**Hand-over after the visit: single wafer shipper**

The customer polishes silicon wafers and sends them out one at a time, to labs and for returns. They want a single wafer shipper: a small box that stores and ships one wafer, and that can be washed and used again. They need 120,000 a year.

**What goes in.** A SEMI M1 wafer, 100 ±0.5 mm across, 0.525 mm thick, 9.6 g, with a 32.5 mm flat that may point any way. Operators load it with a vacuum wand on its back.

**Protecting it**
- Nothing may touch the polished face further in than 3 mm from the edge, and its middle needs at least 2 mm of free space.
- The back may be touched only in its outer 5 mm.
- After six months closed, the wafer must still stay put at 5 g. Parcels are cushioned.
- Extractable sodium, potassium and chloride: under 20 ppb each.

**Handling**
- A gloved operator opens and closes it without tools, in one short movement, and can feel that it is shut. Opening must not jolt the wafer.
- It must not open by itself in transit.
- They want to see from outside whether a box is loaded.
- Full boxes are stacked ten high. The stack must not slide, and its weight must not reach the wafers.

**Limits.** Closed, at most 125 mm across and 18 mm high, to suit their cartons. Empty, at most 50 g.

**Surroundings.** Cleanroom of ISO class 7 or better, 5 to 60 °C. Washed in deionised water and isopropanol. The customer seals each box in a bag, which keeps moisture out.

**Our side.** We are a clean-ware plastics moulder. Our tools open straight, without side slides, and we hold ±0.1 mm on diameters of this size. We have people to wash and pack, but none for assembly work.

## Design

## What the wafer allows

The wand holds the back, so the wafer goes in polished face down. That face may be touched only at its edge, and the back only near its edge. Whatever holds the wafer down must therefore press almost above whatever carries it, or the wafer bends.

The load cases are:

- **Shaking at 5 g.** Wafer and hold-down piece together weigh about 15 g, so 0.015 × 9.81 × 5 = 0.74 N must remain after six months.
- **Stack.** The lowest box carries nine others at 52 g each, or 4.6 N. I design for 6 N.
- **A rough hand.** I assume a full twist of 3 N·m on a lid of this size.

## Carrying a wafer by its edge

| Seat | Result |
|---|---|
| Flat floor with a soft sheet | touches the whole polished face; out |
| Flat shelf | to carry the wafer's flat it must reach inside 47.3 mm from the centre, and it touches a band of the face |
| Shallow cone | touches only the edge, whichever way the flat points; chosen |

The cone's angle sets the free space. At 2 degrees it is 50 × tan 2° = 1.7 mm, which misses the 2 mm. At 4 degrees it is 3.5 mm. At 6 degrees, with the seat still 8 mm above the foot, the underside of a 1.5 mm floor comes down to 1.2 mm, level with the crown of the lid below. So it is 4 degrees.

The pocket is 101.2 mm across at the seat, which leaves the largest wafer 0.35 mm all round. Its wall rises in one slope to 104 mm at the rim and guides the wafer down to its seat.

## Holding it down while the lid turns

| Hold-down | Result |
|---|---|
| Rigid ring in the lid | moulding scatter either pinches the wafer or leaves it loose |
| Fingers moulded on the lid | if the lid turns 20 degrees, they rub 17 mm across the wafer's back |
| Loose spider spring | the lid slips on its middle while its tips stand still; chosen |

The spring is a shallow dome with eight arms. The lid bears on a flat pad of 4.5 mm radius, and the tips stand on the wafer at 48 mm. At equal friction the tips resist turning about ten times as strongly as the pad, so they stay put.

It stands 7.7 mm high and is pressed 2 mm. At 1.3 mm thick I estimate 2 N when new and about half of it once the plastic has relaxed. That is enough against lifting, but sideways 1 N above and below holds 0.74 N only at a friction of 0.74/(2 × 1) = 0.37 or more, and I count on no more than 0.25 for dry polypropylene.

So it is 1.7 mm. That makes the spring (1.7/1.3)³ = 2.2 times as stiff; the lid gives a little too, so I count on twice the force, 4 N when new and 2 N after relaxing. Then a friction of 0.74/(2 × 2) = 0.19 is enough. Forces and friction are still to be tested. The lid turns harder for it, by about 2 × 0.054 × 0.4 = 0.04 N·m.

Each arm takes 0.5 N at 21 mm from its root, where the section modulus is 4.4 mm³. That gives 2.4 MPa. At the worst place in the spring I estimate 3.9 MPa, still to be tested, against a yield of about 27.

## Closing in one short movement

| Closure | Result |
|---|---|
| Snap rim | lets go suddenly and jolts the wafer |
| Screw thread, 4 mm pitch | needs 0.6 of a turn for 2.4 mm of travel, with 200 mm of rubbing above the wafer |
| Twist lock | 20 degrees, 19 mm of rubbing; chosen |

Eight lugs stand 0.9 mm out of the base's rim. Four ledges in the lid's skirt turn under every other lug and overlap it by 0.65 mm. The spring first holds the lid up to 2 mm above the rim. The ledges' lead-ins, at 9 degrees over a sweep of 14, and their 4-degree ramps together reach 2.4 mm, so they catch the lugs without any pressing. The ramps then wedge the lid onto the rim. A slope of 4 degrees is 0.07, well under the friction of plastic on plastic, so it does not run back.

Two opposite lugs click past round detents that overlap them by 0.3 mm; skirt and rim go slightly oval to let them by. Three degrees beyond the locked position, the other four lugs meet stop ribs. At 3 N·m each of these lugs takes 3/(0.0545 × 4) = 14 N, or 1.4 MPa over its root of about 9.7 mm². The stop rib that it meets has a root of about 7 mm² and takes 2 MPa.

## Passing the stack round the wafer

The base's wall runs down past the floor as a foot ring. It stands on the lid below, around a stacking ring 1.2 mm high, with 0.25 mm of radial play. The load goes from foot to lid to rim, all near 53 mm radius, and so misses the wafer. The crown of the lid is no higher than the ring, and the base's ribs start 2 mm above the foot, 0.8 mm clear of that crown. But the spring's 4 N pushes the crown up: a flat disc of this size, held at its edge but free to tilt there, would rise about 1 mm. The crowned lid is stiffer; its rise must be worked out, and the ribs cut back if they would touch.

## One clean resin, three tools

All three pieces are natural, unfilled polypropylene, and 120,000 a year justifies a mould for each. The resin needs no pigment, should let a loaded box be recognised, stands the washing, and stretches enough to strip over the ledges. Polycarbonate is clearer, but at 1.2 g/cm³ and the same sizes the 42 g set would weigh 56 g.

| Piece | Material | Process | What the process asks |
|---|---|---|---|
| Base | PP | injection moulding, edge gate at the rim | parting at the rim, so the lugs need no slides; a 1 mm groove cores the thick rim from below; ribs at most 0.6 of the floor; eight bosses for ejector sleeves |
| Lid | PP | injection moulding, hot tip in the middle | a stripper plate pushes it off warm; ledges just under 1 mm deep with 45-degree flanks, their crests about 4 mm below the top, where the skirt can flare |
| Spider spring | PP | injection moulding, hot tip in the hub | one thickness, so that all arms fill alike; a sunk gate |

Stripping the lid spreads the skirt at the ledges by about 0.97/54.25 = 1.8%. The gates of lid and spring sit in wells 0.4 mm deep, so that their marks should stay below the surface. The cone is formed by the polished half of the tool and carries no gate or pin mark.

Nothing is bought in; the wafer is the customer's.

## From wash to bag

1. Mould, trim, wash, dry and pack the three pieces. The customer does the rest.
2. Stand the base on the bench and lay the wafer in, face down.
3. Lay the spring on it, tips down.
4. Drop the lid on with its gaps over the lugs and turn it anticlockwise until it clicks and is tight.
5. Label and bag.

## Check against the brief

| Target | Verdict |
|---|---|
| Polished face touched only in its outer 3 mm | met: edge contact only |
| 2 mm free at its middle | met: 3.5 mm |
| Back touched only in its outer 5 mm | met: 2 mm when centred, about 3.3 mm with wafer and spring shifted opposite ways |
| Held at 5 g after six months | to be tested; an estimated 2 N over 15 g is about 14 g against lifting; sideways it holds from a friction of 0.19 up, and below that the wafer may slip within its pocket's play |
| Ions under 20 ppb | to be tested |
| One short movement, felt when shut | missed: the lid shuts in 20 degrees with a click, but the spring is laid in separately, so before release its hub must be made to clip into the lid, free to turn, and come on and off with it (the model below still lacks this clip); to be worked out are an undercut that leaves the tool without slides, its fit, and the place of the spring's gate; the customer would clip the spring in after each wash; the torque is to be tested, estimated at 0.44 N·m and up to 0.79 at the limits of size |
| Stays shut in transit | to be tested; ramps and detents both hold it |
| Opens without a jolt | to be tested; the ramps let the spring up gradually, but the detents let go with a click |
| Loaded box recognisable | to be confirmed on first mouldings |
| Ten high, no sliding, no load on wafers | sliding met: the ring locates each foot over the rim below, and 6 N on the foot's 330 mm² is 0.02 MPa; load on wafers open until the crown's rise under the spring is known |
| 125 × 18 mm | met: 113 × 15.9 mm |
| 50 g empty | met: 42 g |
| Wafer of 100 ±0.5 mm, flat any way | met: the largest has 0.35 mm all round, less 0.05 mm for moulding scatter and about 0.14 mm at 5 °C, and the seat is round |
| No side slides, no assembly work | met: the lid strips off its core, and the pieces are only washed and packed |
| 5 to 60 °C, washing, ISO class 7 | resin suits the first two; spring force after warm storage to be tested, and particles rubbed off in closing to be counted |

Weak spots that stay open:

- A hard push on the middle of the lid, estimated at 50 N, brings the hub down onto the wafer. The lid's top must be made stiffer, or the customer asked whether handling by the rim alone will do.
- Turned the wrong way, the lid stops after 18 degrees without a click and is not locked. A two-headed arrow shows the turning motion, but it does not say which way locks; it must lose its clockwise head and be marked as the way to lock.
- An arm that lies over the wafer's flat bears on the flat's edge and carries a little less; the 5 g test must include this position.
- The spring takes a set in time and is then replaced; how soon must come from the six-month test.
- The stop ribs meet round lugs, so a forced lid may spread its skirt; test this at 3 N·m, and give the lugs flat faces if it does.
- The box is not airtight and gives no protection against static discharge; ask the customer whether the wafers need any.
- The spring's gate stub must lie below its pad; check this on first shots.

design.py (build123d, millimetres) builds the pieces and their assembly, and ends with product, the parts list, where each made piece names the folder of its shop programs. Its other words: bodies: what moves as one, the first standing still; joints: a tree, each at 0 in the pose drawn; after: joints that move first; holds_by: the pair that keeps a setting, or hand, or load; loose: taken away before the rest moves; flexible: thin and springy; stops: copies that meet at the end of a range; order: each copy with the way it comes from, and how far; show: about six seconds of the product at work; prop: only held or worked on; limbs: a latch, tab or flap that bends as part of its piece; yearly: how many are made in a year; spec: the ratings, loads, sizes and flows of such a product; turn: leaves its place by turning.

FILE: design.py
"""Coin-style shipper for one 100 mm wafer: base, spider spring and twist-on lid in natural PP."""
from math import acos, asin, cos, degrees, pi, radians, sin, sqrt, tan

from build123d import *


draft = 1
lean = tan(radians(draft))
play = 0.25  # radial, between lid and base and between stacked boxes
blend = 0.3  # inside corners
well_r, well_h = 1.5, 0.4  # sinks the gate marks in the lid's top and the spring's pad

# Wafer, SEMI M1
wafer_r = 50
wafer_t = 0.525
wafer_flat = 32.5

# Base
base_r = 54
base_h = 13
wall = 1.5
foot_wall = 1
foot_r = base_r - base_h * lean - foot_wall
seat_z = 8  # where the wafer's edge meets the cone
cone = 4  # leaves 3.5 free under the wafer's middle
pocket_r = 50.6  # wafer pocket for a SEMI M1 wafer of 100 +/- 0.5
rim_r = 52  # the pocket's wall rises to here in one slope, down which wafer and spring slide to their seat
groove_w = 1  # cores the pocket's wall from below
lugs = 8
lug_r = 1.2
lug_out = 0.9
lug_at = base_r + lug_out - lug_r
lug_h = 4.2  # at the wall, so that the ledges lie where the skirt can flare
flank = 45  # of lugs and ledges, so that the lid strips off its core
rib_t = 0.8
rib_z = 2  # clears the lid of the box below
boss_r = 2
boss_at = 49.5  # an ejector sleeve clears the foot ring

# Lid
lid_r = 56.5
skirt_r = base_r + lug_out + play
skirt_h = 7.5
top_t = 1.7
lid_h = skirt_h + top_t
edge_r = 0.6
serrations = 180
serration_h = 0.35
ring_r = foot_r - play  # the stacking ring enters the foot of the box above
ring_w = 1.2
ring_h = 1.2
ring_draft = 10
crown_r = 50.5
crown_h = ring_h  # what is packed on the lid bears on the ring
mark_h = 0.25
panel = (40, 11, 2.5)
panel_y = 36
arrow_r = 45
arrow_sweep = 32
arrow_w = 1
head_l, head_w = 5, 4

# Twist lock, inside the skirt: every other lug rides a ledge, which wedges the lid onto the rim, and two of them
# click past a detent; the lugs between meet stop ribs
ledges = lugs // 2
lock_turn = 20  # anticlockwise, until the lid has clicked and is tight
overrun = 3  # spare ramp before the stop ribs, which takes up 0.2 of moulding scatter
ledge_r = base_r + play
ledge_t = 0.5  # at its crest
ledge_chamfer = 30  # underneath
crest_r = 0.4
ramp = 4  # self-locking
ramp_sweep = 4
lead = 9  # reaches under the lugs while the spring still carries the lid
lead_sweep = 14
detents = 2  # opposite each other, so that skirt and rim can go oval
detent_r = 2.5
detent_grip = 0.3  # skirt and rim give so far as a lug passes, which takes about 0.4 N m
detent_z = skirt_h - 3
stop_sweep = 1.5
lug_half = degrees(acos((ledge_r**2 + lug_at**2 - lug_r**2) / (2 * ledge_r * lug_at)))
back_turn = 360 / lugs - lock_turn - overrun - stop_sweep - 2 * lug_half  # clockwise, to the stop ribs' backs

# Spider spring, in its free shape
arms = 8
spring_r = 50
hub_r = 23.5
arm_root_w = 9
arm_tip_w = 8
tip_r = 1
toe = 2
heel_r = spring_r - toe
pad_r = 4.5
spring_t = 1.7  # holds the wafer sideways at 5 g from a friction of 0.19 up
squeeze = 2  # of hub, arms and lid together: 4 N on the wafer when new, at a modulus of 1030 MPa
spring_z = seat_z + wafer_t
spring_h = base_h + crown_h - spring_z + squeeze
bend_r = 27  # where an arm leaves the hub
arm_bend = degrees(asin(squeeze / (heel_r - bend_r)))

lid_tilt, spring_tilt = 7.9, 7.54
lid_pose = (-95.5, 74, 7.8, lid_tilt)
spring_pose = (6.5, 77.5, 6.42, spring_tilt)
spring_spin = -10
flat_bearing = -123


def floor_z(r):
    """Height of the cone at radius r."""
    return seat_z - (wafer_r - r) * tan(radians(cone))


def flank_depth(r):
    """Depth below the rim, at radius r, of the flank on which lug and ledge bear."""
    return lug_h - (r - base_r) * tan(radians(flank))


def crown_band(low, high):
    """Half section of the lid's crown, between two heights at its edge."""
    with BuildSketch() as band:
        with BuildLine():
            arcs = [TangentArc((0, z + crown_h), (crown_r, z), tangent=(1, 0)) for z in (low, high)]
            for end in (0, 1):
                Line(arcs[0] @ end, arcs[1] @ end)
        make_face()
    return band.sketch


def dome_line(z):
    """Half section of a face of the spring, from its flat middle pad down to the heel at height z."""
    top = z + spring_h - spring_t
    with BuildLine(mode=Mode.PRIVATE) as line:
        Line((0, top), (pad_r, top))
        TangentArc((pad_r, top), (heel_r, z), tangent=(1, 0))
    return line.wire()


def make_base():
    with BuildPart() as lug:
        with BuildSketch(Plane.XY.offset(base_h)), Locations((lug_at, 0)):
            Circle(lug_r)
        extrude(amount=-2 * lug_h, taper=draft / 2)
        split(bisect_by=Plane.YZ.offset(base_r - wall / 2))
        # The underside lies flat on the lid's ramp
        split(bisect_by=Plane((base_r, 0, base_h - lug_h), z_dir=(-tan(radians(flank)), tan(radians(ramp)), 1)))
    with BuildPart() as rib:
        with BuildSketch(Plane.XY.offset(rib_z)):
            Rectangle(foot_r + foot_wall / 2, rib_t, align=(Align.MIN, Align.CENTER))
            with Locations((boss_at, 0)):
                Circle(boss_r)
                Circle(boss_r - rib_t, mode=Mode.SUBTRACT)
        extrude(amount=seat_z + blend - rib_z, taper=-draft / 2)
    with BuildPart() as base:
        # Ribs under the floor, each with a cored ejector boss
        with PolarLocations(0, lugs):
            add(rib.part)
        with BuildSketch(Plane.XZ):
            clear_r = pocket_r + 2 * blend
            Polygon(*[(r, floor_z(r) - blend) for r in (0, clear_r)], (clear_r, base_h), (0, base_h), align=None)
        revolve(axis=Axis.Z, mode=Mode.SUBTRACT)
        # Cone, foot ring and the pocket's wall, which is cored from below
        with BuildSketch(Plane.XZ) as section:
            groove_r = foot_r - seat_z * lean
            floor_r = pocket_r + groove_w / 2
            under = [(floor_r, floor_z(floor_r) - wall), (groove_r - groove_w, seat_z), (groove_r, seat_z)]
            pocket = [(rim_r, base_h), (pocket_r, floor_z(pocket_r))]
            Polygon((0, floor_z(0) - wall), *under, (foot_r, 0), (foot_r + foot_wall, 0), (base_r, base_h),
                    *pocket, (0, floor_z(0)), align=None)
            fillet([section.vertices().sort_by_distance(p)[0] for p in under + pocket], blend)
        revolve(axis=Axis.Z)
        # Locking lugs
        with PolarLocations(0, lugs):
            add(lug.part)
    return base.part


def make_lid():
    locked = -lock_turn / 2  # where a lug ends; it enters as far to the other side
    back_r = skirt_r + play
    root_r = lid_r - serration_h
    tight_z = skirt_h - flank_depth(ledge_r)
    crest = [(ledge_r, tight_z), (ledge_r, tight_z - ledge_t)]
    fall, lead_fall = (radians(1) * ledge_r * tan(radians(slope)) for slope in (ramp, lead))  # in one degree
    tail = overrun + lug_half
    detent_at = base_r + lug_out - detent_grip + detent_r
    detent_turn = degrees(acos((detent_at**2 + lug_at**2 - (detent_r + lug_r)**2) / (2 * detent_at * lug_at)))
    shaft_sweep = arrow_sweep - 2 * degrees(head_l / arrow_r)
    with BuildSketch(Plane.XZ) as tooth:
        Polygon(*crest, (back_r, tight_z - ledge_t - (back_r - ledge_r) * tan(radians(ledge_chamfer))),
                (back_r, skirt_h - flank_depth(back_r)), align=None)
        fillet(tooth.vertices().group_by(Axis.X)[0], crest_r)
    with BuildPart() as detent:
        # Detent, right behind the locked lug
        with PolarLocations(detent_at, 1, detent_turn), Locations((0, 0, detent_z)):
            Sphere(detent_r)
        Cylinder(back_r + blend, 2 * lid_h, rotation=(0, 0, 180), mode=Mode.INTERSECT)
    with BuildPart() as ledge:
        # Ramp and lead-in, each a length of helix
        place = Pos(Z=tail * fall) * Rot(Z=-tail)
        for angle, drop in ((tail + ramp_sweep, fall), (lead_sweep, lead_fall)):
            place = place * Pos(Z=-angle * drop) * Rot(Z=angle)
            path = Edge.make_helix(360 * drop, angle * drop, ledge_r, lefthand=True)
            sweep(place * tooth.sketch, place * path, is_frenet=True)
    with BuildPart() as stop:
        with BuildSketch(Plane.XZ.rotated((0, 0, -tail))):
            Polygon(crest[0], (back_r, tight_z - (back_r - ledge_r)), (back_r, skirt_h), (ledge_r, skirt_h), align=None)
        revolve(axis=-Axis.Z, revolution_arc=stop_sweep)
    with BuildPart() as marks:
        # Turning arrow and name panel, which follow the crown
        with BuildSketch(Plane.XZ):
            add(crown_band(lid_h - mark_h, lid_h + mark_h))
        revolve(axis=Axis.Z)
        with BuildSketch():
            with BuildLine(mode=Mode.PRIVATE):
                shaft = CenterArc((0, 0), arrow_r, -90 - shaft_sweep / 2, shaft_sweep)
            SlotArc(shaft, arrow_w)
            for way in (-1, 1):
                with PolarLocations(arrow_r, 1, -90 + way * shaft_sweep / 2):
                    Polygon((-way * head_w / 2, 0), (way * head_w / 2, 0), (0, way * head_l), align=None)
            with Locations((0, panel_y)):
                RectangleRounded(*panel)
        extrude(amount=2 * lid_h, mode=Mode.INTERSECT)
    arrow, name_panel = marks.solids().sort_by(Axis.Y)
    with BuildPart() as lid:
        # Grip serrations
        with BuildSketch():
            Polygon(*[Vector(lid_r - k % 2 * 1.5 * serration_h, 0).rotate(Axis.Z, k * 180 / serrations)
                      for k in range(2 * serrations)], align=None)
        extrude(amount=lid_h - top_t / 2, taper=draft)
        Cylinder(back_r, 2 * lid_h, mode=Mode.SUBTRACT)
        # Crowned top, skirt and stacking ring
        with BuildSketch(Plane.XZ) as section:
            add(crown_band(skirt_h, lid_h))
            corner = (root_r - lid_h * lean, lid_h)
            Polygon((crown_r, skirt_h), (skirt_r, skirt_h), (skirt_r + skirt_h * lean, 0), (root_r, 0), corner,
                    (crown_r, lid_h), align=None)
            fillet(section.vertices().sort_by_distance(corner)[0], edge_r)
            with Locations((ring_r - ring_w / 2, lid_h + ring_h / 2)):
                Trapezoid(ring_w, ring_h, 90 - ring_draft)
            nooks = [(skirt_r, skirt_h), (ring_r, lid_h), (ring_r - ring_w, lid_h)]
            fillet([section.vertices().sort_by_distance(p)[0] for p in nooks], play)
        revolve(axis=Axis.Z)
        # Locking ledges, detents and stop ribs
        with PolarLocations(0, ledges, locked):
            add(ledge.part)
        with PolarLocations(0, detents, locked):
            add(detent.part)
        with PolarLocations(0, ledges, locked + 360 / lugs):
            add(stop.part)
        # Raised arrow, sunk name panel and gate well
        add(arrow)
        add(name_panel, mode=Mode.SUBTRACT)
        with Locations((0, 0, lid_h + crown_h)):
            Cylinder(well_r, 2 * well_h, mode=Mode.SUBTRACT)
    return lid.part


def make_spring():
    # One full radius joins each arm to the next and touches the hub's circle
    taper = (arm_root_w - arm_tip_w) / 2 / (spring_r - hub_r)
    half = pi / arms
    crotch_r = (arm_tip_w / 2 + spring_r * taper) / (sin(half) + taper * cos(half))
    root_r = (hub_r - crotch_r) / (1 / sin(half + taper) - 1)
    arm = [(spring_r, -arm_tip_w / 2), (spring_r, arm_tip_w / 2), (crotch_r * cos(half), crotch_r * sin(half))]
    with BuildPart() as spring:
        # Dome with a flat pad for the lid and flat toes for the wafer
        with BuildSketch(Plane.XZ):
            with BuildLine():
                for z in (0, spring_t):
                    add(dome_line(z))
                Polyline((heel_r, 0), (spring_r + toe, 0), (spring_r + toe, spring_t), (heel_r, spring_t))
                Line((0, spring_h - spring_t), (0, spring_h))
            make_face()
        revolve(axis=Axis.Z)
        # Hub and arms
        with BuildSketch() as star:
            Polygon(*[Vector(p).rotate(Axis.Z, k * 360 / arms) for k in range(arms) for p in arm], align=None)
            fillet(star.vertices().filter_by(lambda v: Vector(v).length < hub_r), root_r)
            fillet(star.vertices().filter_by(lambda v: Vector(v).length > heel_r), tip_r)
        extrude(amount=2 * spring_h, both=True, mode=Mode.INTERSECT)
        # Gate well
        with Locations((0, 0, spring_h)):
            Cylinder(well_r, 2 * well_h, mode=Mode.SUBTRACT)
    return spring.part


def make_wafer():
    with BuildPart() as wafer:
        with BuildSketch():
            Circle(wafer_r)
            split(bisect_by=Plane.YZ.offset(sqrt(wafer_r**2 - wafer_flat**2 / 4)), keep=Keep.BOTTOM)
        extrude(amount=wafer_t)
    return wafer.part


def leaning(bearing, reach, z, tilt):
    """Place of a piece that leans from the bench onto the base's rim."""
    return Rot(Z=bearing) * Pos(reach, 0, z) * Rot(Y=tilt) * Rot(Z=-bearing)


def carried(bearing, reach, z, tilt, home_z):
    """The arc on which a hand carries a leaning piece until it lies level over the base's middle, at home_z."""
    k = 1 / (2 * tan(radians(tilt / 2)))
    centre = Vector(reach / 2 + (z - home_z) * k, 0, (z + home_z) / 2 - reach * k)
    return {"at": list(centre.rotate(Axis.Z, bearing)), "about": list(Vector(0, -1).rotate(Axis.Z, bearing))}


def arm_limb(name, bearing):
    """An arm of the spring, which bends up about its root as the lid presses the hub down."""
    out = Vector(1, 0).rotate(Axis.Z, bearing)
    margin = Vector(0.6 * arm_root_w, 0.6 * arm_root_w, spring_h)
    room = Edge.make_line(out * (bend_r + margin.X), out * spring_r).bounding_box()
    root = spring_place * Axis(out * bend_r + (0, 0, 0.7 * spring_h), (out.Y, -out.X, 0)).location
    return {"name": name, "of": "Spider spring-1", "box": [list(room.min - margin), list(room.max + margin)],
            "at": list(root.position), "axis": list(root.z_axis.direction), "range": [0, arm_bend]}


spring_place = leaning(*spring_pose) * Rot(Z=spring_spin)
lid_place = leaning(*lid_pose) * Rot(Z=-lock_turn / 2)

if __name__ == "__main__":
    base, wafer, spring, lid = make_base(), make_wafer(), make_spring(), make_lid()
    assembly = Compound(children=[
        Location() * base,  # Base-1
        Location((0, 0, seat_z), flat_bearing) * wafer,  # Wafer-1
        spring_place * spring,  # Spider spring-1
        lid_place * lid,  # Lid-1
    ])

up = [0, 0, 1]
lift = 20
arms_bent = {f"arm {k + 1}": arm_bend for k in range(arms)}
product = {
    "name": "Single wafer shipper, 100 mm",
    "yearly": 120000,
    "pieces": {
        "Base": {"folder": "base", "material": "PP", "finish": "clear"},
        "Lid": {"folder": "lid", "material": "PP", "finish": "clear"},
        "Spider spring": {"folder": "spring", "material": "PP", "finish": "frosted clear", "flexible": True},
        # The wafer is the user's, and is not sold with the box
        "Wafer": {"bought": "silicon wafer 100 x 0.525, SEMI M1", "material": "silicon",
                  "finish": "#4a505e polished silicon", "grams": 9.6, "prop": True},
    },
    "bodies": {"base": ["Base-1"], "wafer": ["Wafer-1"], "spring": ["Spider spring-1"], "lid": ["Lid-1"]},
    "joints": [
        {"name": "lock", "type": "turn-slide", "on": "base", "moves": "wafer", "at": [0, 0, seat_z], "axis": up,
         "loose": True, "range": {"slide": [0, lift], "turn": [-back_turn, lock_turn]}, "holds_by": ["Lid-1", "Base-1"],
         "after": {"spring.turn": spring_tilt, "spring.slide": 0, "lid.turn": lid_tilt, "lid.slide": 0, **arms_bent}},
        {"name": "spring", "type": "turn-slide", "on": "wafer", "moves": "spring", "axis": up, "loose": True,
         **carried(*spring_pose, spring_z - squeeze), "range": {"slide": [0, lift], "turn": [0, spring_tilt]},
         "after": {"spring.slide": lift}},
        {"name": "lid", "type": "turn-slide", "on": "wafer", "moves": "lid", "axis": up, "loose": True,
         **carried(*lid_pose, base_h - skirt_h), "range": {"slide": [0, lift], "turn": [0, lid_tilt]},
         "after": {"lid.slide": lift}},
    ],
    # Opening ends with the lugs at the backs of the stop ribs; locking ends past the detents, where the ramps wedge
    "stops": [{"joint": "lock.turn", "at": at, "between": ["Lid-1", "Base-1"]} for at in (-back_turn, lock_turn)],
    "limbs": [arm_limb(name, k * 360 / arms) for k, name in enumerate(arms_bent)],
    "order": [{"put": ["Base-1"]},
              *[{"put": [copy], "from": up, "travel": lift} for copy in ("Wafer-1", "Spider spring-1", "Lid-1")]],
    "show": [
        {"move": {"lid.slide": lift, "spring.slide": lift / 2}, "seconds": 0.8},
        {"move": {"spring.turn": spring_tilt}, "seconds": 1},
        {"move": {"spring.slide": squeeze}, "seconds": 0.6},
        {"move": {"lid.turn": lid_tilt}, "seconds": 1},
        {"move": {"lid.slide": squeeze}, "seconds": 0.7},
        {"move": {"lock.turn": lock_turn - ramp_sweep, "lid.slide": 0, "spring.slide": 0, **arms_bent}, "seconds": 1.5},
        {"move": {"lock.turn": lock_turn}, "seconds": 0.5},
    ],
    "spec": {
        "wafer": 100,
        "mates": [["Base-1", "wafer pocket 100", [0, 0, seat_z], up]],
        "wetted": ["Base-1", "Spider spring-1", "Lid-1"],
        "meets": ["DI water", "isopropanol"],  # in washing only
        "range_c": [5, 60],
        "grams": 52,  # with the wafer
        # A stack of boxes, which stands on the lid over the base's wall, and a hand's full twist
        "loads": [{"on": "Lid-1", "newtons": 6, "way": [0, 0, -1]}, {"joint": "lock.turn", "newton_metres": 3}],
    },
}
